**Background**

Dental schools teach students to probe gum pockets and scale roots before they treat patients. They need a periodontal typodont: a life-size pair of hinged model jaws, with fourteen hard teeth and a soft gum in each. Students use it in the hand, on a bench or in a manikin head. Teeth wear and must be replaced one at a time.

**Goals**

- Any tooth can be changed alone with one simple hand tool, its neighbours in place.
- Pockets range from healthy, with bone 3 mm or less below the tooth's neck, to diseased, at 6 mm or more. A probe at 0.25 N must reach hard bone.
- The front teeth open at least 75 mm apart, with no more than 3 N at the incisors.
- Released, the jaws close into a repeatable bite. The lower jaw can be pushed at least 3 mm forward, and sideways, and comes back by itself.
- The jaws can be set to stay open under a 20 N scaling force, without a tool.
- The typodont stands on a bench, closed or open.

**Constraints**

- 6,000 sets a year; works cost up to €60 a set.
- Closed size up to 95 mm wide, 120 mm long and 75 mm high; mass up to 270 g.
- Each jaw mounts against a flat manikin plate by an M6 x 1 screw on the midline, 20.5 mm in front of the jaw's rear face. The screw enters up to 6.5 mm. The plates end at the rear faces, and nothing may stand proud under them.
- Loads: 20 N on any tooth in any direction; 50 N at the incisors, forcing the jaws past fully open.
- Gloved hands, disinfectant wipes, indoor use.
- The maker moulds resin and rubber and does light metalwork. Its moulds open in one line, without powered side cores. Assembly is by hand, in 30 minutes or less.

**Design reasoning**

**What the hands do to it**

Two loads matter. A scaler puts 20 N on a single tooth, and a hand puts 50 N on the incisors with the jaws already fully open. The volume is 6,000 sets, but 168,000 teeth, so the teeth decide much of the cost.

**Holding a tooth that must come out**

A magnet is the quickest way to change a tooth. But the front roots have room for only about 4 mm across, and a magnet of that size holds well under 10 N against a 20 N scaler. Glue or wax fails the change. I use one M2 x 8 screw per tooth, driven from the mounting side through a 3 mm socket floor. That leaves 5 mm of thread in the root, two and a half diameters.

The screw should only pull. Each root therefore ends in a six-sided peg, narrower toward the tongue, in a socket of the same shape with 0.1 mm play a side. The peg can't go in backward, the socket walls take the side load, and the flat floor sets the crown's height, so nobody has to adjust 28 teeth. The worst root is the lower central incisor's. 20 N at its edge, 13.5 mm above the bone, gives 270 N·mm on a section 4.0 by 4.5 mm, or about 34 MPa. Moulded melamine, with a bending strength of about 70 MPa or more, takes that, and it is hard enough to scale.

Cost settles two more things. Each tooth is symmetric, so 14 shapes serve 28 places. The thread is cut straight into the resin, which saves 168,000 metal inserts a year.

**Bone, gum and pockets**

Each base is an ivory melamine block: a 10.5 mm slab with a hard ridge up to 22.5 mm above the mounting face. The ridge is the bone. Its crest is cut 2 to 7 mm below the necks, tooth by tooth, and stops the probe. A thermoplastic would sink in sections this thick and mark more easily, so I compression mould a thermoset round the threaded inserts.

The mould opens in one line. The two rear inserts lie across it, so they need loose pins, drawn out by hand. The back sockets can be moulded if they taper: the lower back teeth lean 4° toward the cheek, so a 5° taper on the tongue side leaves 1° of draft. The front teeth lean 11 to 33° on slim roots. Tapered for the mould, their pegs would be deeper than the necks above them, so their six sockets in each jaw are straight and are milled afterwards on a tilting fixture. The screw holes are drilled in jigs. A horseshoe trough, 8.3 mm deep, gives access to the screws and keeps their heads more than 6 mm below the mounting face.

The gum is a separate silicone moulding of 20 Shore A, about 1.2 mm thick over the flanks of the ridge. It isn't bonded to the roots, so a probe can push it aside. The crowns are wider than the necks and trap it.

**Where the jaws turn**

A real jaw joint lies about 100 mm behind the incisors. A pivot there would make the typodont about 125 mm long, over the limit. I put it 23 mm behind the bases, 81 mm behind the incisors, and 55 mm above the lower mounting face. Opening by 65° then separates the incisors by about 90 mm.

A plain hinge can't slide forward. Each pivot pin therefore runs in a closed slot that rises rearward at 30°. Its 4 mm of travel gives 4 x cos 30° = 3.5 mm forward. Either pin can slide alone for a sideways shift.

Two U-shaped brackets carry this, with the upper one's cheeks outside the lower one's. Both are 2.5 mm aluminium 5052-H32. Together they hold about 14 cm³, or 37 g. The same parts in steel would add about 70 g and take the set to 300 g, over the limit. They are stamped in progressive dies and anodised. The inside bend radius is one thickness. The pivot holes are reamed after bending, so that they line up.

**Closing by itself, yet staying open**

A friction hinge that holds 20 N at the incisors also needs 20 N to move, against the 3 N allowed. So closing and locking need separate means.

A steel stirrup swings on each pivot pin, and an extension spring pulls it down toward the lower bracket. The bridge of the stirrup bears against a notch in the upper cheek, so the spring both closes the jaw and seats the pin at the front of its slot. At about 6 N a spring and a lever of 5.8 mm, the pair gives 70 N·mm. With the jaw's weight, that is about 1.5 N at the incisors. Along the slot the springs return the jaw with 12 N x 0.78, or about 9.4 N.

The spring's dead centre lies about 71° from the bite. The jaw stops at 65°, so it still closes when released. To keep it open, a finger throws each stirrup back by 97°, past its dead centre and onto a tab on the upper cheek. The bridge then lies under a catch on the lower cheek. Pushed shut, the jaw gives about 13° before the catch bears. A closing push of 20 N then puts 20 x 84 / 12 = 140 N on one catch. The underside of the catch meets the edge of the bridge nearly square, so the push doesn't prise the stirrup out.

At full opening the upper tabs meet ledges on the lower cheeks. Alone, these would lever the pins up their slots, so a steel stud in each upper cheek also meets a horn on the lower one. The lower cheek is narrowest beside the ledge, at 7.5 mm. Half of the 50 N, 94 mm away, bends it to about 100 MPa, roughly half the sheet's yield strength.

The lower cheeks stand on the bench as far as 36 mm behind the base and keep the open jaws from falling back.

**Bought parts and assembly**

The M2 and M4 pan-head screws, the M4 inserts and the pins' retaining clips are standard. The springs are coiled from 0.6 mm stainless wire.

1. Lay the gum on the lower base, push each tooth through it into its socket, and drive its screw.
2. Rivet the studs into the upper bracket, nest the lower one in it, and set the stirrups over the cheeks.
3. Press in the pins with a shim between the cheeks, then fit the clips and springs.
4. Screw the brackets to the lower jaw, then to the finished upper jaw. The M4 screws have 4.5 mm holes, and this play lets me set the bite until the molars meet on both sides.

**Check against the brief**

- Single tooth change: met, one screw each.
- Bone level: met, 2 to 7 mm against 3 or less and 6 or more. Probing at 0.25 N and the gum's strength: to be tested.
- Opening: met, about 90 mm against 75. Effort: about 1.5 N worked out; to be tested.
- Forward slide: met, 3.5 mm against 3. Sideways shift, the return from either, closing when released and a repeatable bite: to be tested.
- Held open under 20 N: to be tested. The lock twists the stirrups' outer legs, which may take a set, most of all with only one thrown. That twist must be worked out first, and the 1.2 mm strip thickened if it yields.
- 20 N on any tooth: the roots have margin; the resin threads and thin socket walls are to be tested.
- 50 N past full opening: the cheeks have margin; the studs and the whole stop are to be tested. With the lower jaw mounted, its two bracket screws share 50 x 111 / 5.5, or about 1,000 N. Whether their inserts hold that in the resin must be worked out before release, and longer ones moulded in if they don't.
- Standing on a bench: met closed and open, but about 0.85 N on the raised incisors tips it back. For scaling it must be held or mounted.
- Size: met, 83 x 106 x 68 mm, within 95 x 120 x 75. Mass: met, 230 g of the 270 allowed.
- Manikin mounting: met. The M6 inserts lie 20.5 mm in front of the rear faces, in holes 7 mm deep for the screw's 6.5. The hinge rises above the upper mounting face, but only behind the plate.
- Gloved use, disinfectant and assembly time: to be tested.
- Cost: not costed; parts, milling and assembly must be priced against the €60. Shared tooth shapes, threads cut in resin and standard fasteners serve it.

Some weak spots stay open. Resin threads strip if overtightened, so a tightening torque must be set. The walls between some sockets are only about 1 mm, and need slimmer pegs beside them if they crack at 20 N. Some smaller pegs fit a larger neighbour's socket, so the kinds must be kept apart; the teeth need moulded numbers, which aren't in the model yet. A loose tooth can turn a few degrees and is held in line while its screw is tightened. If the catches are dry and rough, the finger tab may stick, and the bridge must be pushed instead; the catch then needs a smoother edge or a new angle.

design.py (build123d, millimetres) builds the pieces and their assembly, and ends with product, the parts list, where each made piece names the folder of its shop programs. Its other words: bodies: what moves as one, the first standing still; joins: how the copies of a body hold; joints: a tree, each at 0 in the pose drawn; holds_by: the pair that keeps a setting, or hand, or load; stops: copies that meet at the end of a range; springs: their two ends; order: each copy with the way it comes from, and how far; show: about six seconds of the product at work; carries: the load of its use; yearly: how many are made in a year; spec: the ratings, loads, sizes and flows of such a product; turn: leaves its place by turning.

FILE: design.py
"""Periodontal typodont: two jaws with screw-held teeth and soft gums, on a spring articulator."""
from collections import namedtuple
from functools import cache
from math import cos, radians, sin, tan

from build123d import *


# Jaws. Each is built with its mounting face on z = 0, its rear face on y = 0 and its teeth up.
HEIGHT = 64  # both jaws, closed
SLAB, DRAFT, CORNER_R, EDGE_R = 10.5, 1, 1.5, 0.6
UPPER_SIDE = [(33, 0), (40.5, -14.3), (26, -52.3), (0, -62.2)]
LOWER_SIDE = [(33, 0), (39.5, -14.3), (26.5, -47.5), (0, -57.5)]
TROUGH_DEPTH = 8.3
SHORT_ARM, ARM_FROM = 2.6, -16  # one arm of the upper trough ends earlier
TROUGH = [  # half of it, from the front round to the back: (rim, floor)
    ((0, -47.4), (0, -45.3)), ((8, -46.5), (7.5, -44.3)), ((15.5, -44), (14.5, -42)),
    ((22, -40.5), (20, -39)), ((25.7, -35.8), (22.7, -34.5)), ((28.2, -27), (23.7, -27)),
    ((29.6, -17), (24.8, -19)), ((29.4, -11), (24.8, -15)), ((27, -8.1), (24, -13.3)),
    ((23, -7.6), (23, -13)), ((19, -8.4), (22, -13.4)), ((16.7, -11.5), (21.1, -15.2)),
    ((15.3, -18), (20.1, -20)), ((13.7, -25.8), (18, -28)), ((10.3, -29.3), (14.5, -35)),
    ((5, -30.5), (7.5, -38.5)), ((0, -30.8), (0, -39.5))]
TROUGH_WALL = [(0, -0.05), (0.07, 0.05), (0.35, 0.2), (0.7, 0.43), (0.92, 0.73), (1, 1)]  # shares: depth, rim to floor
LOWER_TROUGH_SHIFT = -4
ARCHES = {  # half the crest of the gum: x, y, turn, reach of the roots toward the lip and the tongue, slope behind them
    "Upper": [(0, -53.3, 0, 3.4, 9.8, 1.3), (10.3, -50.5, 24, 4, 9.2, 1.3), (17.8, -45.3, 44, 5.2, 8, 1.2),
              (22.6, -36.8, 72, 4.9, 6.8, 1), (24.1, -26, 84, 5.2, 7.4, 0.5), (25.4, -15, 86, 5.2, 6.4, 0)],
    "Lower": [(0, -51.3, 0, 2.4, 7.5, 0.6), (8.2, -49.9, 20, 2.7, 7.2, 0.6), (16, -45.2, 46, 4, 6, 0.6),
              (21.6, -36.7, 70, 4.4, 4.8, 0.5), (23.4, -26.5, 83, 5, 5.2, 0.2), (24.4, -17, 85, 5, 5.1, 0)]}
HEEL, HEEL_CORNERS = 4.6, (0.8, 0.2)  # the arch runs on behind the last molar
RIDGE = [(SLAB, 1, 1.6), (15, 1, 1.2), (20, 1, 0.6), (22.5, 0.88, 0.2)]  # height, share of the reach, margin beyond it
GUM = [(SLAB, 1, 2.8), (16, 1, 2.4), (21, 1, 1.6), (23.8, 0.68, 0.6), (25.4, 0.2, 0)]
CREST_REACH = 12  # of the cut that gives the bone its crest

# Teeth. Each is symmetric and serves left and right; it has no fissures, number or calculus
# The crown's middle and its turn place it in the arch, where it meets its neighbours; the screws give each copy's axis, on +x and on -x.
Tooth = namedtuple("Tooth", "form width depth crown length middle turn screws")
TEETH = {
    "Upper central incisor": Tooth("incisor", 8.8, 7, 10.5, 24.5, (4.4, -55.7, 28.4), 11, [(3.1, -44.3), (-2.3, -42.8)]),
    "Upper lateral incisor": Tooth("incisor", 7.1, 6, 9, 23.5, (11.7, -53.1, 28.7), 27, [(7.8, -42.4), (-7.1, -42.3)]),
    "Upper canine": Tooth("canine", 8.3, 7.8, 10, 24, (17.9, -48.6, 28.7), 42, [(13.3, -39.8), (-12, -40.9)]),
    "Upper first premolar": Tooth("premolar", 7.5, 9, 8, 20.5, (21.9, -41.6, 28.8), 65, [(19.2, -38.5), (-17.5, -39.7)]),
    "Upper second premolar": Tooth("premolar", 7, 8.8, 8, 20.5, (24.3, -34.6, 28.9), 78, [(20.8, -33.7), (-21.8, -34.9)]),
    "Upper first molar": Tooth("molar", 10.8, 11, 7.5, 19.5, (24.8, -25.6, 28.2), 84, [(21.5, -26.5), (-18.9, -24.6)]),
    "Upper second molar": Tooth("molar", 9.8, 10.5, 7, 19.5, (26.2, -15.3, 28.4), 86, [(23.4, -14.9), (-23.5, -16.2)]),
    # The lower teeth stand evenly; those without screws here take the lean below
    "Lower central incisor": Tooth("incisor", 5.5, 5.8, 9, 22, (2.8, -53.4, 28.2), 6, None),
    "Lower lateral incisor": Tooth("incisor", 6.1, 6, 9.5, 22, (8.5, -51.9, 28.1), 18, None),
    "Lower canine": Tooth("canine", 7.2, 7.2, 10, 22, (14.4, -48.8, 28.1), 38, [(13.4, -44.9), (-13.4, -44.9)]),
    "Lower first premolar": Tooth("small premolar", 6.9, 7.5, 8, 19.5, (19.2, -43.4, 28.2), 58, None),
    "Lower second premolar": Tooth("small premolar", 7.1, 8, 7.5, 19.5, (22.2, -36.9, 28.3), 72, None),
    "Lower first molar": Tooth("molar", 10.9, 10.2, 7.5, 19.5, (23.7, -27.9, 28.1), 83, None),
    "Lower second molar": Tooth("molar", 10.6, 9.8, 7, 20, (24.7, -17.1, 28.6), 85, None),
}
LOWER_FRONT_LEAN, LOWER_BACK_LEAN = 16, 4  # of the incisors forward, of the back teeth toward the cheek
# Roots end in a six-sided peg, narrower toward the tongue and of another size for each kind: it goes in one way, and can't turn.
# The width and reach of its flat end, its corners' radius, its length, and its taper at the sides, lip and tongue;
# then how far the bone lies below the neck on +x and on -x
# The front pegs lean too far for the mould: they have no taper, and their sockets are milled
Root = namedtuple("Root", "width lip tongue corner length taper bone")
STRAIGHT = (0, 0, 0)
ROOTS = {
    "Upper central incisor": Root(4.4, 2.7, 2.7, 1.2, 9.5, STRAIGHT, (5, 5)),
    "Upper lateral incisor": Root(4.1, 2.5, 2.5, 1.2, 9.5, STRAIGHT, (5.5, 6)),
    "Upper canine": Root(4.2, 3, 3, 1.2, 9.5, STRAIGHT, (5.5, 5)),
    "Upper first premolar": Root(3.8, 2.9, 1.9, 1.3, 6.8, (6.5, 1, 14), (6.5, 6.5)),
    "Upper second premolar": Root(3.8, 2.7, 2, 1.3, 7.5, (4.5, 1, 11), (5.5, 6)),
    "Upper first molar": Root(5.4, 3.8, 2.1, 1.6, 7.5, (7, 1, 17.5), (5.5, 7)),
    "Upper second molar": Root(5, 3.6, 2.3, 1.6, 9.5, (6, 1, 10.5), (4, 6)),
    "Lower central incisor": Root(4, 2.2, 2.3, 1.2, 9.5, STRAIGHT, (4.5, 4.5)),
    "Lower lateral incisor": Root(4.1, 2.3, 2.4, 1.2, 9.5, STRAIGHT, (4.5, 4)),
    "Lower canine": Root(4.2, 2.6, 2.7, 1.2, 9.5, STRAIGHT, (5, 4)),
    "Lower first premolar": Root(4, 2.4, 2.1, 1.3, 10, (2, 1, 5), (4, 3)),
    "Lower second premolar": Root(4.2, 2.6, 2.2, 1.3, 10.5, (2, 1, 5), (5, 2)),
    "Lower first molar": Root(6.6, 3.6, 3.1, 1.8, 10.5, (2, 1, 5), (7, 3)),
    "Lower second molar": Root(6.3, 3.5, 3, 1.8, 10.5, (2, 1, 5), (6, 4)),
}
PEG_LIP, PEG_TONGUE = 0.95, 0.72  # shares of the peg's width at its corners
# The furrow between a molar's roots: height, half width, and its floor from the axis
FORK, FORK_REACH = [(-1, 2.2, 2), (7.5, 1.2, 2.2), (9, 0.6, 3), (9.5, 0.3, 4.5)], 5.5
FLAT, CUSP, LOW_CUSP, CORNER_CUSP = (0, 0, 0, 0), (-1, -0.3, 1, 1), (-1, -0.7, 0, 0), (-1, 1.6, 1.6, -1)  # along a quarter of a ring
PREMOLAR = [(0, 0.74, 0.86, 0.86, 0), (0.25, 0.92, 0.96, 0.96, 0), (0.5, 1, 1, 1, 0), (0.72, 0.93, 0.91, 0.91, 0.05),
            (0.89, 0.68, 0.6, 0.6, 0.11), (0.81, 0.4, 0.3, 0.3, 0.04), (0.74, 0.16, 0.08, 0.08, 0)]
CROWNS = {  # cusps on the lip and the tongue side, then rings as shares of the crown: height, width, lip side, tongue side, rise of the cusps
    "incisor": ((FLAT, FLAT), [(0, 0.74, 0.88, 0.88, 0), (0.2, 0.86, 1, 1, 0), (0.45, 0.96, 0.9, 0.66, 0),
                               (0.72, 1, 0.63, 0.33, 0), (0.92, 0.97, 0.37, 0.19, 0), (1, 0.86, 0.18, 0.1, 0)]),
    "canine": ((FLAT, FLAT), [(0, 0.69, 0.88, 0.88, 0), (0.2, 0.86, 1, 1, 0), (0.48, 1, 0.9, 0.76, 0),
                              (0.7, 0.94, 0.67, 0.47, 0), (0.88, 0.6, 0.4, 0.26, 0), (1, 0.16, 0.14, 0.1, 0)]),
    "premolar": ((CUSP, CUSP), PREMOLAR),
    "small premolar": ((CUSP, LOW_CUSP), PREMOLAR),
    "molar": ((CORNER_CUSP, CORNER_CUSP), [(0, 0.78, 0.86, 0.86, 0), (0.25, 0.94, 0.96, 0.96, 0), (0.5, 1, 1, 1, 0), (0.74, 0.94, 0.93, 0.93, 0.04),
                                           (0.91, 0.7, 0.66, 0.66, 0.09), (0.83, 0.38, 0.34, 0.34, 0.05), (0.74, 0.1, 0.08, 0.08, 0)]),
}
GIRTH = 0.5  # the crown's middle, and a back tooth's widest ring
FULLNESS = 0.68  # of a tooth's section; 0.55 would be an ellipse
SOCKET_PLAY, SOCKET_FLOOR = 0.1, 3  # the play on each side of a moulded peg
SCREW_LEVEL, SEAT_D, SCREW_HOLE = 8, 4.6, 2.2  # the level of the heads under the mounting face
ROOT_THREAD, ROOT_TAPPED, ROOT_CORE, ROOT_DRILLED = 2, 6, 1.6, 7  # M2 x 0.4

# Inserts and screws
INSERT_Y, INSERT_D, INSERT_L, INSERT_THREAD = -20.5, 8.5, 6, 6  # M6 x 1, for a manikin's mounting screw
SERRATIONS, SERRATION_DEPTH = 28, 0.4
INSERT_MOUTH = 6.5
GROOVE_D, GROOVE_W, TIP_ROOM = 7.3, 1.5, 1
REAR_X, REAR_Z, REAR_HOLE = 14.5, 5.5, 4.5
REAR_INSERT_D, REAR_INSERT_L, REAR_THREAD = 5, 6, 4
PAN_HEADS = {2: (4, 1.6), 4: (8, 3.1)}  # ISO 7045: thread, head across and high
TOOTH_SCREW, BRACKET_SCREW = (ROOT_THREAD, 8), (REAR_THREAD, 8)

# Articulator, in the product's frame
SHEET = 2.5
BEND_R = SHEET
UPPER_X, LOWER_X = 34.3, 30.3  # outer faces of the cheeks
PIVOT = Vector(23, 55)  # y, z
OPENING, THROW = 65, 97  # of the jaw, and of a stirrup from the notch to the tab; its spring's dead centre lies between them
GLIDE, GLIDE_ANGLE, PIN_PLAY = 4, 30, 0.2  # the slot in the lower cheek: the path of the jaw joint
UPPER_TOP, UPPER_BOTTOM, LOBE_BOTTOM = 63.5, 49.5, 46
HUMP_R, NOTCH_DEPTH = 11.3, 10.7  # from the pivot: the hump that the stirrup swings over, and the floor of its notch
TAB_Y, TAB_ANGLE, TAB_L, TAB_TOP, TAB_BOTTOM, TAB_R = 36, 50, 5.5, 58, 51.5, 1.5
LOWER_TOP, HEEL_Y = 19, 38  # the heels stand on the bench, and keep the open model from tipping back
PIN_HEAD_D, PIN_HEAD_L, PIN_EDGE_R, PIN_LEAD = 6, 3, 0.6, 0.3
JOURNAL_D, JOURNAL_L = 4.6, 1.6  # the pivot pin where the stirrup swings
PIN_HOLE, KNURL_D = 4, 4.1  # where it is pressed into the upper cheek
COLLAR_D, SIDE_PLAY = 3.9, 0.3  # where it holds the cheeks apart
STUB_D, STUB_L = 3, 5.2  # where it runs in the slot
CLIP_GROOVE, CLIP_D, CLIP_T, CLIP_PLAY, CLIP_GAP = 2.3, 6, 0.6, 0.05, 0.6  # DIN 6799 2.3, clear of the lower cheek
STUD_R, STUD_ANGLE, STUD_D, STUD_L = 8.2, 144, 3.5, 3.7  # the stop stud in the upper cheek, from the pivot
TAIL_D, TAIL_HOLE, CLINCH_D = 2.5, 2.6, 3.6  # it is riveted flush into a countersink
ANCHOR_X, ANCHOR_Z, ANCHOR_HOLE = 22, 15.5, 2.5  # the spring hooks through the lower web
STRIP, STIRRUP_W, STIRRUP_H, STIRRUP_LEAN = 1.2, 7.2, 13, 38
STIRRUP_OUT, STIRRUP_IN = 35.8, 21
HOOK_Y, HOOK_Z, HOOK_HOLE = -0.5, 6.4, 1.8
FINGER_Z, FINGER_W, FINGER_R, FINGER_SET = 6.2, 4.4, 1.5, 0.3
FINGER_BENDS = [(84, 0.6, 1.3), (20, 3.6, 2.3)]  # out, then curled forward: angle, inside radius, flat after it
SPRING_D, SPRING_WIRE = 5.1, 0.6


def about_pivot(along, across, angle, radius):
    """A corner (y, z, radius), measured from the pivot in axes that are turned up by the angle."""
    at = PIVOT + Vector(along, across).rotate(Axis.Z, angle)
    return at.X, at.Y, radius


# Outlines of the cheeks as corners (y, z, radius), from the web's top edge round to its bottom edge
HALF_STIRRUP = STIRRUP_W / 2
NOTCH_TOP = (UPPER_TOP - PIVOT.Y + HALF_STIRRUP * sin(radians(STIRRUP_LEAN))) / cos(radians(STIRRUP_LEAN))
HUMP_TURN = 50  # of each of the hump's two arcs
UPPER_BACK = [about_pivot(-HALF_STIRRUP, NOTCH_TOP, STIRRUP_LEAN, 2), about_pivot(-HALF_STIRRUP, NOTCH_DEPTH, STIRRUP_LEAN, 1),
              *[about_pivot(HUMP_R * tan(radians(HUMP_TURN / 2)), HUMP_R, STIRRUP_LEAN - k * HUMP_TURN, 10) for k in (0, 1)],
              (33.9, TAB_TOP, 1)]
UPPER_BELLY = [(33, TAB_BOTTOM, 3), (28, LOBE_BOTTOM, 4), (19.5, LOBE_BOTTOM, 1.5), (18, UPPER_BOTTOM, 1.5)]
# The tab's ledge alone would lever the pins up their slots; the horn meets the stop stud and holds them in their seats
HORN = [(25.8, 61.4, 1.3), (27, 64.3, 1.3)]
# A thrown stirrup's bridge rides down the arched back of this tooth and drops in under it.
# The underside meets the bridge's edge nearly square, so that a push on the locked jaw doesn't prise the stirrup open
CATCH = [(32, 62, 7), (35.9, 56.3, 8), (36.9, 53.8, 0.5), (33.6, 54.6, 1.3)]
LOWER_CHEEK = [(9, LOWER_TOP, 6), (18.5, 33, 15), (18.5, 49.5, 2), (17, 52, 3), (18.4, 57.2, 4), *HORN, *CATCH,
               about_pivot(14, TAB_BOTTOM - PIVOT.Y, -OPENING, 2),  # the ledge that stops the tab
               about_pivot(25, TAB_BOTTOM - PIVOT.Y, -OPENING, 4), (30, 14, 15), (HEEL_Y + 2, 0, 2)]
STUD_AT = about_pivot(STUD_R, 0, STUD_ANGLE, 0)[:2]
SLOT_ENDS = [about_pivot(along, 0, GLIDE_ANGLE, 0) for along in (PIN_PLAY / 2, GLIDE - PIN_PLAY / 2)]


def quarters(sides):
    """The corners of a box that reaches (to each side, to the lip, to the tongue) from the axis, in turn."""
    side, lip, tongue = sides
    return (side, tongue), (-side, tongue), (-side, -lip), (side, -lip)


def ring(z, sides, cusps=(FLAT, FLAT), rise=0):
    """A rounded oval that rises at its cusps."""
    quarter = [(1, 0), (1, FULLNESS), (FULLNESS, 1), (0, 1)]
    edges = []
    for x, y in quarters(sides):
        poles = [(x * a, y * b, z + rise * c) for (a, b), c in zip(quarter, cusps[y > 0])]
        edges.append(Edge.make_bezier(*(poles if x * y > 0 else poles[::-1])))
    return Wire(edges)


def peg_ring(root, z, play=0):
    """The section of a root's peg: six flats, and round corners."""
    sides = [reach + z * tan(radians(taper)) + play for reach, taper in zip((root.width / 2, root.lip, root.tongue), root.taper)]
    edges = []
    for x, y in quarters(sides):
        inset = (1 - (PEG_TONGUE if y > 0 else PEG_LIP)) * root.width / 2 * x / abs(x)
        corners = [(x, 0, z), (x - inset, y, z), (0, y, z)]
        path = Wire.make_polygon(corners if x * y > 0 else corners[::-1], close=False)
        edges += path.fillet_2d(root.corner + play, [path.vertices().sort_by_distance(corners[1])[0]]).order_edges()
    return Wire(edges)


def loop(points):
    """A smooth closed curve through the points, in four stretches."""
    count, p = len(points), [Vector(point) for point in points] * 2
    ends = [round(k * count / 4) for k in range(5)]
    ways = {k: (8 * (p[k + 1] - p[k - 1]) - (p[k + 2] - p[k - 2])) / 12 for k in ends}
    return Wire([Edge.make_spline(p[a:b + 1], [ways[a], ways[b]], parameters=list(range(b - a + 1)), scale=False)
                 for a, b in zip(ends, ends[1:])])


@cache
def tooth_body(name):
    tooth, root = TEETH[name], ROOTS[name]
    cusps, shares = CROWNS[tooth.form]
    rings = [ring(tooth.length - (1 - high) * tooth.crown, (wide * tooth.width / 2, lip * tooth.depth / 2, tongue * tooth.depth / 2),
                  cusps, rise * tooth.crown) for high, wide, lip, tongue, rise in shares]
    neck = Wire([edge.trim(k / 3, (k + 1) / 3) for edge in rings[0].edges() for k in range(3)])
    with BuildPart() as body:
        add(Solid.make_loft([peg_ring(root, 0), peg_ring(root, root.length), neck], ruled=True))
        add(Solid.make_loft(rings))
    return body.part


def furrows(name, play=0):
    """The furcation: a molar's roots part on the cheek side, a lower one's on the tongue side too."""
    if TEETH[name].form != "molar":
        return []
    furrow = Solid.make_loft([ring(z - play, (half - play, *[FORK_REACH - floor - play] * 2)) for z, half, floor in FORK], ruled=True)
    cheek, tongue = Pos(0, -FORK_REACH) * furrow, Rot(X=-LOWER_BACK_LEAN) * Pos(0, FORK_REACH) * furrow
    return [cheek] if name.startswith("Upper") else [cheek, tongue]


@cache
def make_tooth(name, drilled=True):
    """Stands on the root's flat end, the lip side toward -y."""
    with BuildPart() as tooth:
        add(tooth_body(name))
        for furrow in furrows(name):
            add(furrow, mode=Mode.SUBTRACT)
        if drilled:
            Hole(ROOT_CORE / 2, ROOT_DRILLED)
            Hole(ROOT_THREAD / 2, ROOT_TAPPED)
    return tooth.part


def tooth_planes(name):
    """The floors of a tooth's two sockets, with z along its axis."""
    tooth, planes = TEETH[name], []
    for k, side in enumerate((1, -1)):
        middle = Vector(side * tooth.middle[0], *tooth.middle[1:])
        lip = Vector(0, -1).rotate(Axis.Z, side * tooth.turn)
        if tooth.screws:
            axis = (middle - Vector(*tooth.screws[k], SCREW_LEVEL)).normalized()
        elif ROOTS[name].taper == STRAIGHT:
            axis = Vector(0, 0, 1).rotate(Axis.X, LOWER_FRONT_LEAN)
        else:
            axis = (Vector(0, 0, 1) + lip * tan(radians(LOWER_BACK_LEAN))).normalized()
        planes.append(Plane(middle - axis * (tooth.length - (1 - GIRTH) * tooth.crown), x_dir=axis.cross(lip), z_dir=axis))
    return planes


def sockets(jaw):
    """(name, plane) of a jaw's teeth, along the arch from -x to +x."""
    names = [name for name in TEETH if name.startswith(jaw)]
    return [(name, tooth_planes(name)[1]) for name in names[::-1]] + [(name, tooth_planes(name)[0]) for name in names]


def socket(name, plane):
    """The root's own peg with a little play, which backs the tooth all round and keeps it from turning. The floor is its stop."""
    root = ROOTS[name]
    room = Solid.make_loft([peg_ring(root, z, SOCKET_PLAY) for z in (0, root.length + 1)], ruled=True)
    return plane * (room - furrows(name, SOCKET_PLAY))


def seat(plane):
    """The recess for a screw's head: square to the screw, and open both along it and along the mould's pull."""
    floor, up = plane.offset(-SOCKET_FLOOR), Vector(0, 0, 1)
    axis, flare = (up + plane.z_dir).normalized(), tan(radians(up.get_angle(plane.z_dir) / 2 + DRAFT))
    cone = Solid.make_cone(SEAT_D / 2 - flare, SEAT_D / 2 + flare * SLAB, 1 + SLAB, Plane(floor.origin + axis, z_dir=-axis))
    return cone.split(floor, keep=Keep.BOTTOM)


def horseshoe(jaw, levels):
    """A smooth bank along the arch that closes in on its crest as it rises."""
    outlines = []
    for z, share, margin in levels:
        outer, inner = [], []
        for x, y, turn, lip, tongue, slope in ARCHES[jaw]:
            out = Vector(0, -1).rotate(Axis.Z, turn)
            outer.append(Vector(x, y, z) + out * (share * lip + margin))
            inner.append(Vector(x, y + slope * margin, z) - out * (share * tongue + margin))
        heel = [outer[-1] * k + inner[-1] * (1 - k) + Vector(0, HEEL + margin) for k in HEEL_CORNERS]
        half = outer + heel + inner[::-1]
        outlines.append(loop(half + [(-p.X, p.Y, z) for p in half[-2:0:-1]]))
    return Solid.make_loft(outlines)


@cache
def ridge(jaw):
    """The bone. Its crest rises and falls from tooth to tooth, and is the floor of the pockets."""
    levels = [plane.offset(TEETH[name].length - TEETH[name].crown - ROOTS[name].bone[plane.origin.X < 0]) for name, plane in sockets(jaw)]
    crests = [[level.origin + level.y_dir * way * CREST_REACH for way in (-1, 1)] for level in levels]
    first, last = ([end + Vector(0, CREST_REACH) for end in crests[k]] for k in (0, -1))
    above = [Wire.make_polygon([a, b, (b.X, b.Y, HEIGHT / 2), (a.X, a.Y, HEIGHT / 2)]) for a, b in (first, *crests, last)]
    with BuildPart() as bone:
        add(horseshoe(jaw, RIDGE))
        add(Solid.make_loft(above, ruled=True), mode=Mode.SUBTRACT)
    return bone.part


@cache
def trough(jaw):
    outlines = []
    for depth, share in TROUGH_WALL:
        half = [Vector(*rim) * (1 - share) + Vector(*floor) * share for rim, floor in TROUGH]
        other = [Vector(-p.X, p.Y - SHORT_ARM * (jaw == "Upper" and rim[1] > ARM_FROM)) for p, (rim, _) in zip(half, TROUGH)]
        shift = Vector(0, LOWER_TROUGH_SHIFT * (jaw == "Lower"), depth * TROUGH_DEPTH)
        outlines.append(loop([p + shift for p in half + other[-2:0:-1]]))
    return Solid.make_loft(outlines)


SERRATED = [tuple(Vector(INSERT_D / 2 - k % 2 * SERRATION_DEPTH, 0).rotate(Axis.Z, k * 180 / SERRATIONS))[:2] for k in range(2 * SERRATIONS)]
REAR_PLACES = [Location((side * REAR_X, 0, REAR_Z), (-90, 0, 0)) for side in (1, -1)]


@cache
def make_mounting_insert():
    with BuildPart() as insert:
        with BuildSketch():
            Polygon(*SERRATED, align=None)
        extrude(amount=INSERT_L)
        with BuildSketch(Plane.XY.offset(INSERT_L / 2)):
            Circle(INSERT_D)
            Circle(GROOVE_D / 2, mode=Mode.SUBTRACT)
        extrude(amount=GROOVE_W / 2, both=True, mode=Mode.SUBTRACT)
        with Locations(-Plane.XY):
            CounterSinkHole(INSERT_THREAD / 2, INSERT_MOUTH / 2, counter_sink_angle=90)
    return insert.part

def make_base(jaw, machined=True):
    """The back sockets are moulded; the front ones and the screw holes are cut afterwards."""
    with BuildPart() as base:
        with BuildSketch() as plan:
            with BuildLine():
                side = UPPER_SIDE if jaw == "Upper" else LOWER_SIDE
                other = [(-x, y) for x, y in side]
                Polyline(*other[2::-1], *side[:3])
                (Polyline if jaw == "Upper" else ThreePointArc)(side[2], side[3], other[2])
            make_face()
            fillet(plan.vertices().filter_by(lambda v: v.Y < 0), CORNER_R)
        extrude(amount=SLAB, dir=(0, 0, 1), taper=-DRAFT)
        split(bisect_by=Plane.XZ)  # the bracket's seat has no draft
        fillet(base.edges().group_by(Axis.Z)[0].filter_by(lambda e: e.center().Y < -1), EDGE_R)
        with Locations((0, INSERT_Y)):
            add(make_mounting_insert(), mode=Mode.SUBTRACT)
            Hole(INSERT_MOUTH / 2, INSERT_L / 2)
            Hole(INSERT_THREAD / 2, INSERT_L + TIP_ROOM)
        with Locations(*REAR_PLACES):
            Hole(REAR_INSERT_D / 2, REAR_INSERT_L)
            Hole(REAR_THREAD / 2, REAR_INSERT_L + TIP_ROOM)
        add(ridge(jaw))
        add(trough(jaw), mode=Mode.SUBTRACT)
        add([socket(name, plane) for name, plane in sockets(jaw) if machined or ROOTS[name].taper != STRAIGHT], mode=Mode.SUBTRACT)
        add([seat(plane) for _, plane in sockets(jaw)], mode=Mode.SUBTRACT)
        if machined:
            with Locations(*[plane.offset(-SOCKET_FLOOR / 2) for _, plane in sockets(jaw)]):
                Hole(SCREW_HOLE / 2, SOCKET_FLOOR / 2 + 0.5)
    return base.part


def make_gum(jaw):
    """Of 20 Shore A, and not bonded to the roots, so that a probe goes down to the bone. The crowns keep it on."""
    with BuildPart() as gum:
        add(horseshoe(jaw, GUM))
        add([plane * tooth_body(name) for name, plane in sockets(jaw)], mode=Mode.SUBTRACT)
        add(ridge(jaw), mode=Mode.SUBTRACT)
    return gum.part


def outline(corners):
    """A face from corners (a, b, radius)."""
    with BuildSketch(mode=Mode.PRIVATE) as sketch:
        Polygon(*[corner[:2] for corner in corners], align=None)
        for a, b, radius in corners:
            if radius:
                fillet(sketch.vertices().sort_by_distance((a, b))[0], radius)
    return sketch.sketch


def bent_strip(plane, corners, thickness, radius, start, end):
    """Strip whose middle line runs through the corners, from start to end across the plane."""
    with BuildPart(mode=Mode.PRIVATE) as strip:
        with BuildSketch(plane.offset(start)):
            with BuildLine():
                FilletPolyline(*corners, radius=radius + thickness / 2)
            trace(line_width=thickness)
        extrude(amount=end - start)
    return strip.part


def make_upper_bracket():
    x = UPPER_X - SHEET / 2
    lead = (BEND_R + SHEET / 2) * tan(radians(TAB_ANGLE / 2))
    knee = Vector(x, TAB_Y + lead)
    tip = knee + Vector(0, lead + TAB_L).rotate(Axis.Z, TAB_ANGLE)
    with BuildPart() as bracket:
        add(bent_strip(Plane.XY, [(0, SHEET / 2), (x, SHEET / 2), knee, tip], SHEET, BEND_R, LOBE_BOTTOM, PIVOT.Y + STIRRUP_H))
        with BuildSketch(Plane.YZ):
            add(outline([(0, UPPER_TOP, 0), *UPPER_BACK, (2 * TAB_Y, TAB_TOP, 0), (2 * TAB_Y, TAB_BOTTOM, 0), *UPPER_BELLY, (0, UPPER_BOTTOM, 0)]))
            with Locations(PIVOT):
                Circle(PIN_HOLE / 2, mode=Mode.SUBTRACT)
        extrude(amount=2 * UPPER_X, both=True, mode=Mode.INTERSECT)
        fillet(bracket.edges().filter_by(lambda e: (Vector(e.center().X, e.center().Y) - tip).length < 0.1), TAB_R)
        with Locations(Location((REAR_X, 0, HEIGHT - REAR_Z), (90, 0, 0))):
            Hole(REAR_HOLE / 2)
        with Locations(Location((UPPER_X, *STUD_AT), (0, 90, 0))):
            CounterSinkHole(TAIL_HOLE / 2, CLINCH_D / 2, counter_sink_angle=90)
        mirror(about=Plane.YZ)
    return bracket.part


def make_lower_bracket():
    x = LOWER_X - SHEET / 2
    with BuildPart() as bracket:
        add(bent_strip(Plane.XY, [(0, SHEET / 2), (x, SHEET / 2), (x, 2 * HEEL_Y)], SHEET, BEND_R, 0, HEIGHT))
        with BuildSketch(Plane.YZ):
            add(outline([(0, LOWER_TOP, 0), *LOWER_CHEEK, (0, 0, 0)]))
            SlotArc(Edge.make_line(*[end[:2] for end in SLOT_ENDS]), STUB_D + PIN_PLAY, mode=Mode.SUBTRACT)
        extrude(amount=2 * LOWER_X, both=True, mode=Mode.INTERSECT)
        with Locations(Location((REAR_X, 0, REAR_Z), (90, 0, 0))):
            Hole(REAR_HOLE / 2)
        with Locations(Location((ANCHOR_X, 0, ANCHOR_Z), (90, 0, 0))):
            Hole(ANCHOR_HOLE / 2)
        mirror(about=Plane.YZ)
    return bracket.part


def make_stirrup(side):
    """Upright on the pivot axis; side is 1 for the right one, -1 for the left.
    With its bridge in the upper cheek's notch, its spring closes the jaw. Thrown back past centre onto the tab, it takes that pressure off the bite;
    with the jaw wide open the bridge then lies between the tab and the lower cheek's catch, and locks the jaw.
    Pushing the finger tab up and back slides the pin, and lifts the bridge out."""
    outer, inner, top = STIRRUP_OUT - STRIP / 2, STIRRUP_IN + STRIP / 2, STIRRUP_H - STRIP / 2
    with BuildPart() as stirrup:
        add(bent_strip(Plane.XZ, [(outer, 0), (outer, top), (inner, top), (inner, HOOK_Z)], STRIP, STRIP, -HALF_STIRRUP, HALF_STIRRUP))
        for x, y, z, hole in ((outer, 0, 0, JOURNAL_D + PIN_PLAY), (inner, HOOK_Y, HOOK_Z, HOOK_HOLE)):
            with Locations(Location((x, 0, z), (0, 90, 0))):
                Cylinder(HALF_STIRRUP, STRIP, arc_size=180, rotation=(0, 0, -90), align=(None, None, Align.CENTER))
            with Locations(Location((x, y, z), (0, 90, 0))):
                Hole(hole / 2, STRIP)
        with BuildSketch(Plane.XY.offset(FINGER_Z)):
            with BuildLine():
                run = Line((outer, HALF_STIRRUP), (outer, HALF_STIRRUP + FINGER_SET))
                for angle, radius, flat in FINGER_BENDS:
                    arc = JernArc(run @ 1, run % 1, radius + STRIP / 2, -angle)
                    run = Line(arc @ 1, arc @ 1 + (arc % 1) * flat)
            trace(line_width=STRIP)
        extrude(amount=FINGER_W / 2, both=True)
        fillet(stirrup.edges().filter_by(lambda e: (Vector(e.center().X, e.center().Y) - run @ 1).length < 0.1), FINGER_R)
    return stirrup.part if side > 0 else mirror(stirrup.part, Plane.YZ)


def stepped(start, steps):
    """Half the section of a pin along z, as points (r, z), from steps (diameter, length, lead-in)."""
    points = [(0, start)]
    for d, length, lead in steps:
        points += [(d / 2 - lead, start), (d / 2, start + PIN_LEAD)] if lead else [(d / 2, start)]
        start += length
        points.append((d / 2, start))
    return points + [(0, start)]


def headed(points):
    """A pin of that half section, its head at the top."""
    with BuildPart() as pin:
        with BuildSketch(Plane.XZ) as section:
            Polygon(*dict.fromkeys(points), align=None)
            fillet(section.vertices().sort_by_distance(points[-2])[0], PIN_EDGE_R)
        revolve(axis=Axis.Z)
    return pin.part


COLLAR_L = UPPER_X - SHEET - LOWER_X - SIDE_PLAY
PIN_STEPS = [(STUB_D, STUB_L, PIN_LEAD), (COLLAR_D, COLLAR_L, 0), (KNURL_D, SHEET, (KNURL_D - COLLAR_D) / 2),
             (JOURNAL_D, JOURNAL_L, 0), (PIN_HEAD_D, PIN_HEAD_L, 0)]
PIN_SECTION = stepped(-SHEET - COLLAR_L - STUB_L, PIN_STEPS)
CLIP_X = LOWER_X - SHEET - CLIP_GAP  # the clip's face toward the cheek
GROOVE_Z = (CLIP_X - UPPER_X - CLIP_T - CLIP_PLAY / 2, CLIP_X - UPPER_X + CLIP_PLAY / 2)


def make_pivot_pin():
    """The journal's shoulder stands on z = 0. A clip inside the lower cheek keeps the pin from working out."""
    with BuildPart() as pin:
        add(headed(PIN_SECTION))
        with BuildSketch(Plane.XY.offset(GROOVE_Z[0])):
            Circle(STUB_D)
            Circle(CLIP_GROOVE / 2, mode=Mode.SUBTRACT)
        extrude(amount=CLIP_T + CLIP_PLAY, mode=Mode.SUBTRACT)
    return pin.part


def make_clip():
    with BuildPart() as clip:
        with BuildSketch():
            Circle(CLIP_D / 2)
            Circle(CLIP_GROOVE / 2, mode=Mode.SUBTRACT)
            Rectangle(CLIP_D, 0.85 * CLIP_GROOVE, align=(Align.MIN, Align.CENTER), mode=Mode.SUBTRACT)
        extrude(amount=CLIP_T)
    return clip.part


def make_stop_stud():
    """As riveted; the shoulder stands on z = 0."""
    _, _, *shank = stepped(-SHEET, [(TAIL_D, SHEET, 0), (STUD_D, STUD_L, 0)])
    return headed([(0, -SHEET), (CLINCH_D / 2, -SHEET), (TAIL_D / 2, (CLINCH_D - TAIL_D) / 2 - SHEET), *shank])


def spring_ends(side):
    """Where the wire bears: in the web's hole, and in the stirrup's."""
    y, z, _ = about_pivot(HOOK_Y, HOOK_Z, STIRRUP_LEAN, 0)
    anchor, hook = Vector(side * ANCHOR_X, SHEET / 2, ANCHOR_Z), Vector(side * (STIRRUP_IN + STRIP / 2), y, z)
    way = (hook - anchor).normalized()
    return anchor + way * (ANCHOR_HOLE - SPRING_WIRE) / 2, hook - way * (HOOK_HOLE - SPRING_WIRE) / 2


SPRING_L = (spring_ends(1)[1] - spring_ends(1)[0]).length


def make_spring():
    with BuildPart() as spring:
        with BuildSketch():
            Circle(SPRING_D / 2)
            Circle(SPRING_D / 2 - SPRING_WIRE, mode=Mode.SUBTRACT)
        extrude(amount=SPRING_L)
    return spring.part


def make_screw(thread, length):
    head, high = PAN_HEADS[thread]
    with BuildPart() as screw:
        with BuildSketch(Plane.XZ):
            with BuildLine():
                Polyline((0.3 * head, high), (0, high), (0, -length), (thread / 2, -length), (thread / 2, 0), (head / 2, 0), (head / 2, 0.4 * high))
                TangentArc((head / 2, 0.4 * high), (0.3 * head, high), tangent=(0, 1))
            make_face()
        revolve(axis=Axis.Z)
        with BuildSketch(Plane.XZ) as recess:
            Polygon((-0.33 * head, high), (-0.1 * head, 0.2 * high), (0.1 * head, 0.2 * high), (0.33 * head, high), align=None)
        wing = extrude(recess.sketch, amount=0.08 * head, both=True, mode=Mode.PRIVATE)
        with PolarLocations(0, 2, angular_range=180):
            add(wing, mode=Mode.SUBTRACT)
    return screw.part


def make_rear_insert():
    with BuildPart() as insert:
        with BuildSketch():
            Circle(REAR_INSERT_D / 2)
            Circle(REAR_THREAD / 2, mode=Mode.SUBTRACT)
        extrude(amount=-REAR_INSERT_L)
    return insert.part


JAWS = {"Lower": Location(), "Upper": Location((0, 0, HEIGHT), (0, 180, 0))}
STIRRUP_PLACE = Location((0, PIVOT.X, PIVOT.Y), (STIRRUP_LEAN, 0, 0))


def tooth_places(name):
    return [JAWS[name.split()[0]] * plane.location for plane in tooth_planes(name)]


def tooth_pair(name):
    return [place * make_tooth(name) for place in tooth_places(name)]


def spring_place(side):
    anchor, hook = spring_ends(side)
    return Plane(anchor, x_dir=(hook - anchor).cross(Vector(0, 1)), z_dir=hook - anchor).location


if __name__ == "__main__":
    tooth_screw, bracket_screw = make_screw(*TOOTH_SCREW), make_screw(*BRACKET_SCREW)
    screw_seat = Location((0, 0, -SOCKET_FLOOR), (180, 0, 0))
    assembly = Compound(children=[
        JAWS["Lower"] * make_base("Lower"),  # Lower base-1
        JAWS["Upper"] * make_base("Upper"),  # Upper base-1
        JAWS["Lower"] * make_gum("Lower"),  # Lower gum-1
        JAWS["Upper"] * make_gum("Upper"),  # Upper gum-1
        *[jaw * Pos(0, INSERT_Y) * make_mounting_insert() for jaw in JAWS.values()],  # Mounting insert
        *[jaw * place * make_rear_insert() for jaw in JAWS.values() for place in REAR_PLACES],  # Rear insert
        *tooth_pair("Upper central incisor"),  # Upper central incisor
        *tooth_pair("Upper lateral incisor"),  # Upper lateral incisor
        *tooth_pair("Upper canine"),  # Upper canine
        *tooth_pair("Upper first premolar"),  # Upper first premolar
        *tooth_pair("Upper second premolar"),  # Upper second premolar
        *tooth_pair("Upper first molar"),  # Upper first molar
        *tooth_pair("Upper second molar"),  # Upper second molar
        *tooth_pair("Lower central incisor"),  # Lower central incisor
        *tooth_pair("Lower lateral incisor"),  # Lower lateral incisor
        *tooth_pair("Lower canine"),  # Lower canine
        *tooth_pair("Lower first premolar"),  # Lower first premolar
        *tooth_pair("Lower second premolar"),  # Lower second premolar
        *tooth_pair("Lower first molar"),  # Lower first molar
        *tooth_pair("Lower second molar"),  # Lower second molar
        *[place * screw_seat * tooth_screw for name in TEETH for place in tooth_places(name)],  # Tooth screw
        Location() * make_lower_bracket(),  # Lower bracket-1
        Location() * make_upper_bracket(),  # Upper bracket-1
        *[jaw * place * Pos(0, 0, SHEET) * bracket_screw for jaw in JAWS.values() for place in REAR_PLACES],  # Bracket screw
        STIRRUP_PLACE * make_stirrup(1),  # Right stirrup-1
        STIRRUP_PLACE * make_stirrup(-1),  # Left stirrup-1
        *[Location((side * UPPER_X, PIVOT.X, PIVOT.Y), (0, side * 90, 0)) * make_pivot_pin() for side in (1, -1)],  # Pivot pin
        *[Location((side * CLIP_X, PIVOT.X, PIVOT.Y), (0, -side * 90, 0)) * Rot(Z=-90) * make_clip() for side in (1, -1)],  # Clip
        *[Location((side * (UPPER_X - SHEET), *STUD_AT), (0, -side * 90, 0)) * make_stop_stud() for side in (1, -1)],  # Stop stud
        *[spring_place(side) * make_spring() for side in (1, -1)],  # Spring
    ])


def made(name, material, finish, **words):
    return {name: {"folder": name.lower().replace(" ", "_"), "material": material, "finish": finish, **words}}


def jaw_teeth(jaw):
    """(tooth, its screw, the way it is drawn out) for each tooth of a jaw."""
    return [(f"{name}-{k + 1}", f"Tooth screw-{2 * n + k + 1}", place.z_axis.direction)
            for n, name in enumerate(TEETH) if name.startswith(jaw) for k, place in enumerate(tooth_places(name))]


def jaw_steps(jaw, number, up):
    return [{"put": [f"{jaw} base-1"]},
            # The inserts are not pushed in: they stand in the mould, and the base is formed round them
            {"put": [f"Mounting insert-{number}"], "from": [0, 0, -up], "travel": 15},
            {"put": [f"Rear insert-{2 * number - 1}", f"Rear insert-{2 * number}"], "from": [0, 1, 0], "travel": 15},
            {"put": [f"{jaw} gum-1"], "from": [0, 0, up], "travel": 20},
            *[step for tooth, screw, way in jaw_teeth(jaw) for step in (
                {"put": [tooth], "from": way, "travel": 28}, {"put": [screw], "from": -way, "travel": 22})]]


PIVOT_AT = [0, PIVOT.X, PIVOT.Y]
OVER_CATCH = {"jaw.turn": OPENING - 11, "jaw.slide": 2.4}  # where the bridges pass over the catches
product = {
    "name": "Periodontal typodont with spring articulator",
    "yearly": 6000,
    "pieces": {
        **made("Lower base", "melamine", "#f0ecca plastic"), **made("Upper base", "melamine", "#f0ecca plastic"),
        **made("Lower gum", "silicone", "#dc4a2c plastic"), **made("Upper gum", "silicone", "#dc4a2c plastic"),
        **{key: entry for name in TEETH for key, entry in made(name, "melamine", "#faf8f0 plastic").items()},
        **made("Mounting insert", "brass C360", "brass"),
        **made("Lower bracket", "aluminium 5052-H32", "aluminium"), **made("Upper bracket", "aluminium 5052-H32", "aluminium"),
        **made("Right stirrup", "steel DC01", "nickel"), **made("Left stirrup", "steel DC01", "nickel"),
        **made("Stop stud", "cold-heading steel C10C", "nickel", set=True), **made("Pivot pin", "cold-heading steel C10C", "nickel"),
        **made("Spring", "stainless steel 304", "stainless steel"),  # hard-drawn wire
        "Clip": {"bought": "DIN6799 2.3", "finish": "stainless steel"},
        "Tooth screw": {"bought": "ISO7045 M2x8", "finish": "stainless steel"},
        "Bracket screw": {"bought": "ISO7045 M4x8", "finish": "stainless steel"},
        "Rear insert": {"bought": "INSERT M4x6"}},
    "bodies": {
        "lower jaw": ["Lower base-1"],
        "upper jaw": ["Upper base-1", "Upper gum-1", "Upper bracket-1", "Mounting insert-2", "Rear insert-3", "Rear insert-4",
                      "Bracket screw-3", "Bracket screw-4", "Pivot pin-1", "Pivot pin-2", "Clip-1", "Clip-2", "Stop stud-1", "Stop stud-2",
                      *[copy for row in jaw_teeth("Upper") for copy in row[:2]]],
        "right stirrup": ["Right stirrup-1"], "left stirrup": ["Left stirrup-1"]},
    "joins": [*[[insert, f"{jaw} base-1", "overmould"] for n, jaw in enumerate(JAWS, 1)
                for insert in (f"Mounting insert-{n}", f"Rear insert-{2 * n - 1}", f"Rear insert-{2 * n}")],
              *[[f"Stop stud-{n}", "Upper bracket-1", "stake"] for n in (1, 2)],
              *[[f"Pivot pin-{n}", "Upper bracket-1", "press"] for n in (1, 2)],
              *[[f"Clip-{n}", f"Pivot pin-{n}", "snap"] for n in (1, 2)]],
    "joints": [
        # Both pins slide together here. One can also slide alone, which swings the front teeth 3 to 4 mm aside
        # The jaw falls shut when let go, unless a latch is thrown: then it is locked wide open
        {"name": "jaw", "type": "turn-slide", "on": "lower jaw", "moves": "upper jaw", "at": PIVOT_AT, "about": [-1, 0, 0],
         "axis": Vector(0, 1).rotate(Axis.X, GLIDE_ANGLE), "range": {"turn": [0, OPENING], "slide": [0, GLIDE]}, "holds_by": "hand"},
        *[{"name": f"{side} latch", "type": "hinge", "on": "upper jaw", "moves": f"{side} stirrup", "at": PIVOT_AT,
           "axis": [-1, 0, 0], "range": [0, THROW]} for side in ("right", "left")]],
    "stops": [  # The bite is set in the play of the bracket screws until the back teeth meet on both sides; one pair is named
              {"joint": "jaw.turn", "at": 0, "between": ["Upper second molar-1", "Lower second molar-2"]},
              *[{"joint": "jaw.turn", "at": OPENING, "between": [copy, "Lower bracket-1"]} for copy in ("Upper bracket-1", "Stop stud-1", "Stop stud-2")],
              *[{"joint": "jaw.slide", "at": at, "between": ["Pivot pin-1", "Lower bracket-1"]} for at in (0, GLIDE)],
              *[{"joint": f"{side.lower()} latch", "at": at, "between": [f"{side} stirrup-1", "Upper bracket-1"]}
                for side in ("Right", "Left") for at in (0, THROW)]],
    "springs": [{"copy": f"Spring-{n}", "from": ["lower jaw", spring_ends(side)[0]], "to": [body, spring_ends(side)[1]]}
                for n, side, body in ((1, 1, "right stirrup"), (2, -1, "left stirrup"))],
    "order": [
        *jaw_steps("Lower", 1, 1),
        {"group": "articulator", "steps": [
            {"put": ["Upper bracket-1"]},
            {"put": ["Stop stud-1"], "from": [-1, 0, 0], "travel": 10},
            {"put": ["Stop stud-2"], "from": [1, 0, 0], "travel": 10},
            {"put": ["Lower bracket-1"], "from": [0, 0, -1], "travel": 25},
            {"put": ["Right stirrup-1", "Left stirrup-1"], "from": Vector(0, 0, 1).rotate(Axis.X, STIRRUP_LEAN), "travel": 25},
            # A forked shim between the cheeks and a block between the lower ones take the force of pressing
            {"put": ["Pivot pin-1"], "from": [1, 0, 0], "travel": 20},
            {"put": ["Pivot pin-2"], "from": [-1, 0, 0], "travel": 20},
            {"put": ["Clip-1", "Clip-2"], "from": [0, 1, 0], "travel": 15},
            {"put": ["Spring-1", "Spring-2"], "from": [0, 1, 0], "travel": 35}]},
        {"put": ["@articulator"], "from": [0, 1, 0], "travel": 30},
        {"put": ["Bracket screw-1", "Bracket screw-2"], "from": [0, 1, 0], "travel": 20},
        {"group": "upper", "steps": jaw_steps("Upper", 2, -1)},
        {"put": ["@upper"], "from": [0, 0, 1], "travel": 40},
        {"put": ["Bracket screw-3", "Bracket screw-4"], "from": [0, 1, 0], "travel": 20}],
    "carries": [{"on": ["Upper base-1"], "newtons": 50}],  # a hand that leans on the closed model
    "spec": {"size": [83, 106, 68], "grams": 230, "mates": [["Mounting insert-1", "M6"], ["Mounting insert-2", "M6"]],
             "loads": [{"on": "Upper central incisor-1", "newtons": 20, "way": [0, 1, 0]},  # a scaler's pull
                       {"on": "Lower central incisor-1", "newtons": 20, "way": [1, 0, 0]},
                       {"joint": "jaw.turn", "newtons": 50}]},  # a hand that forces the jaw against its stop
    "show": [{"move": OVER_CATCH, "seconds": 1.4},
             {"move": {"right latch": THROW, "left latch": THROW}, "seconds": 0.7}, {"move": {"jaw.turn": OPENING, "jaw.slide": 0}, "seconds": 0.7},
             {"move": OVER_CATCH, "seconds": 0.7}, {"move": {"right latch": 0, "left latch": 0}, "seconds": 0.6},
             {"move": {"jaw.turn": 0, "jaw.slide": 0}, "seconds": 1.1}, {"move": {"jaw.slide": GLIDE}, "seconds": 0.6}, {"move": {"jaw.slide": 0}, "seconds": 0.5}],
}
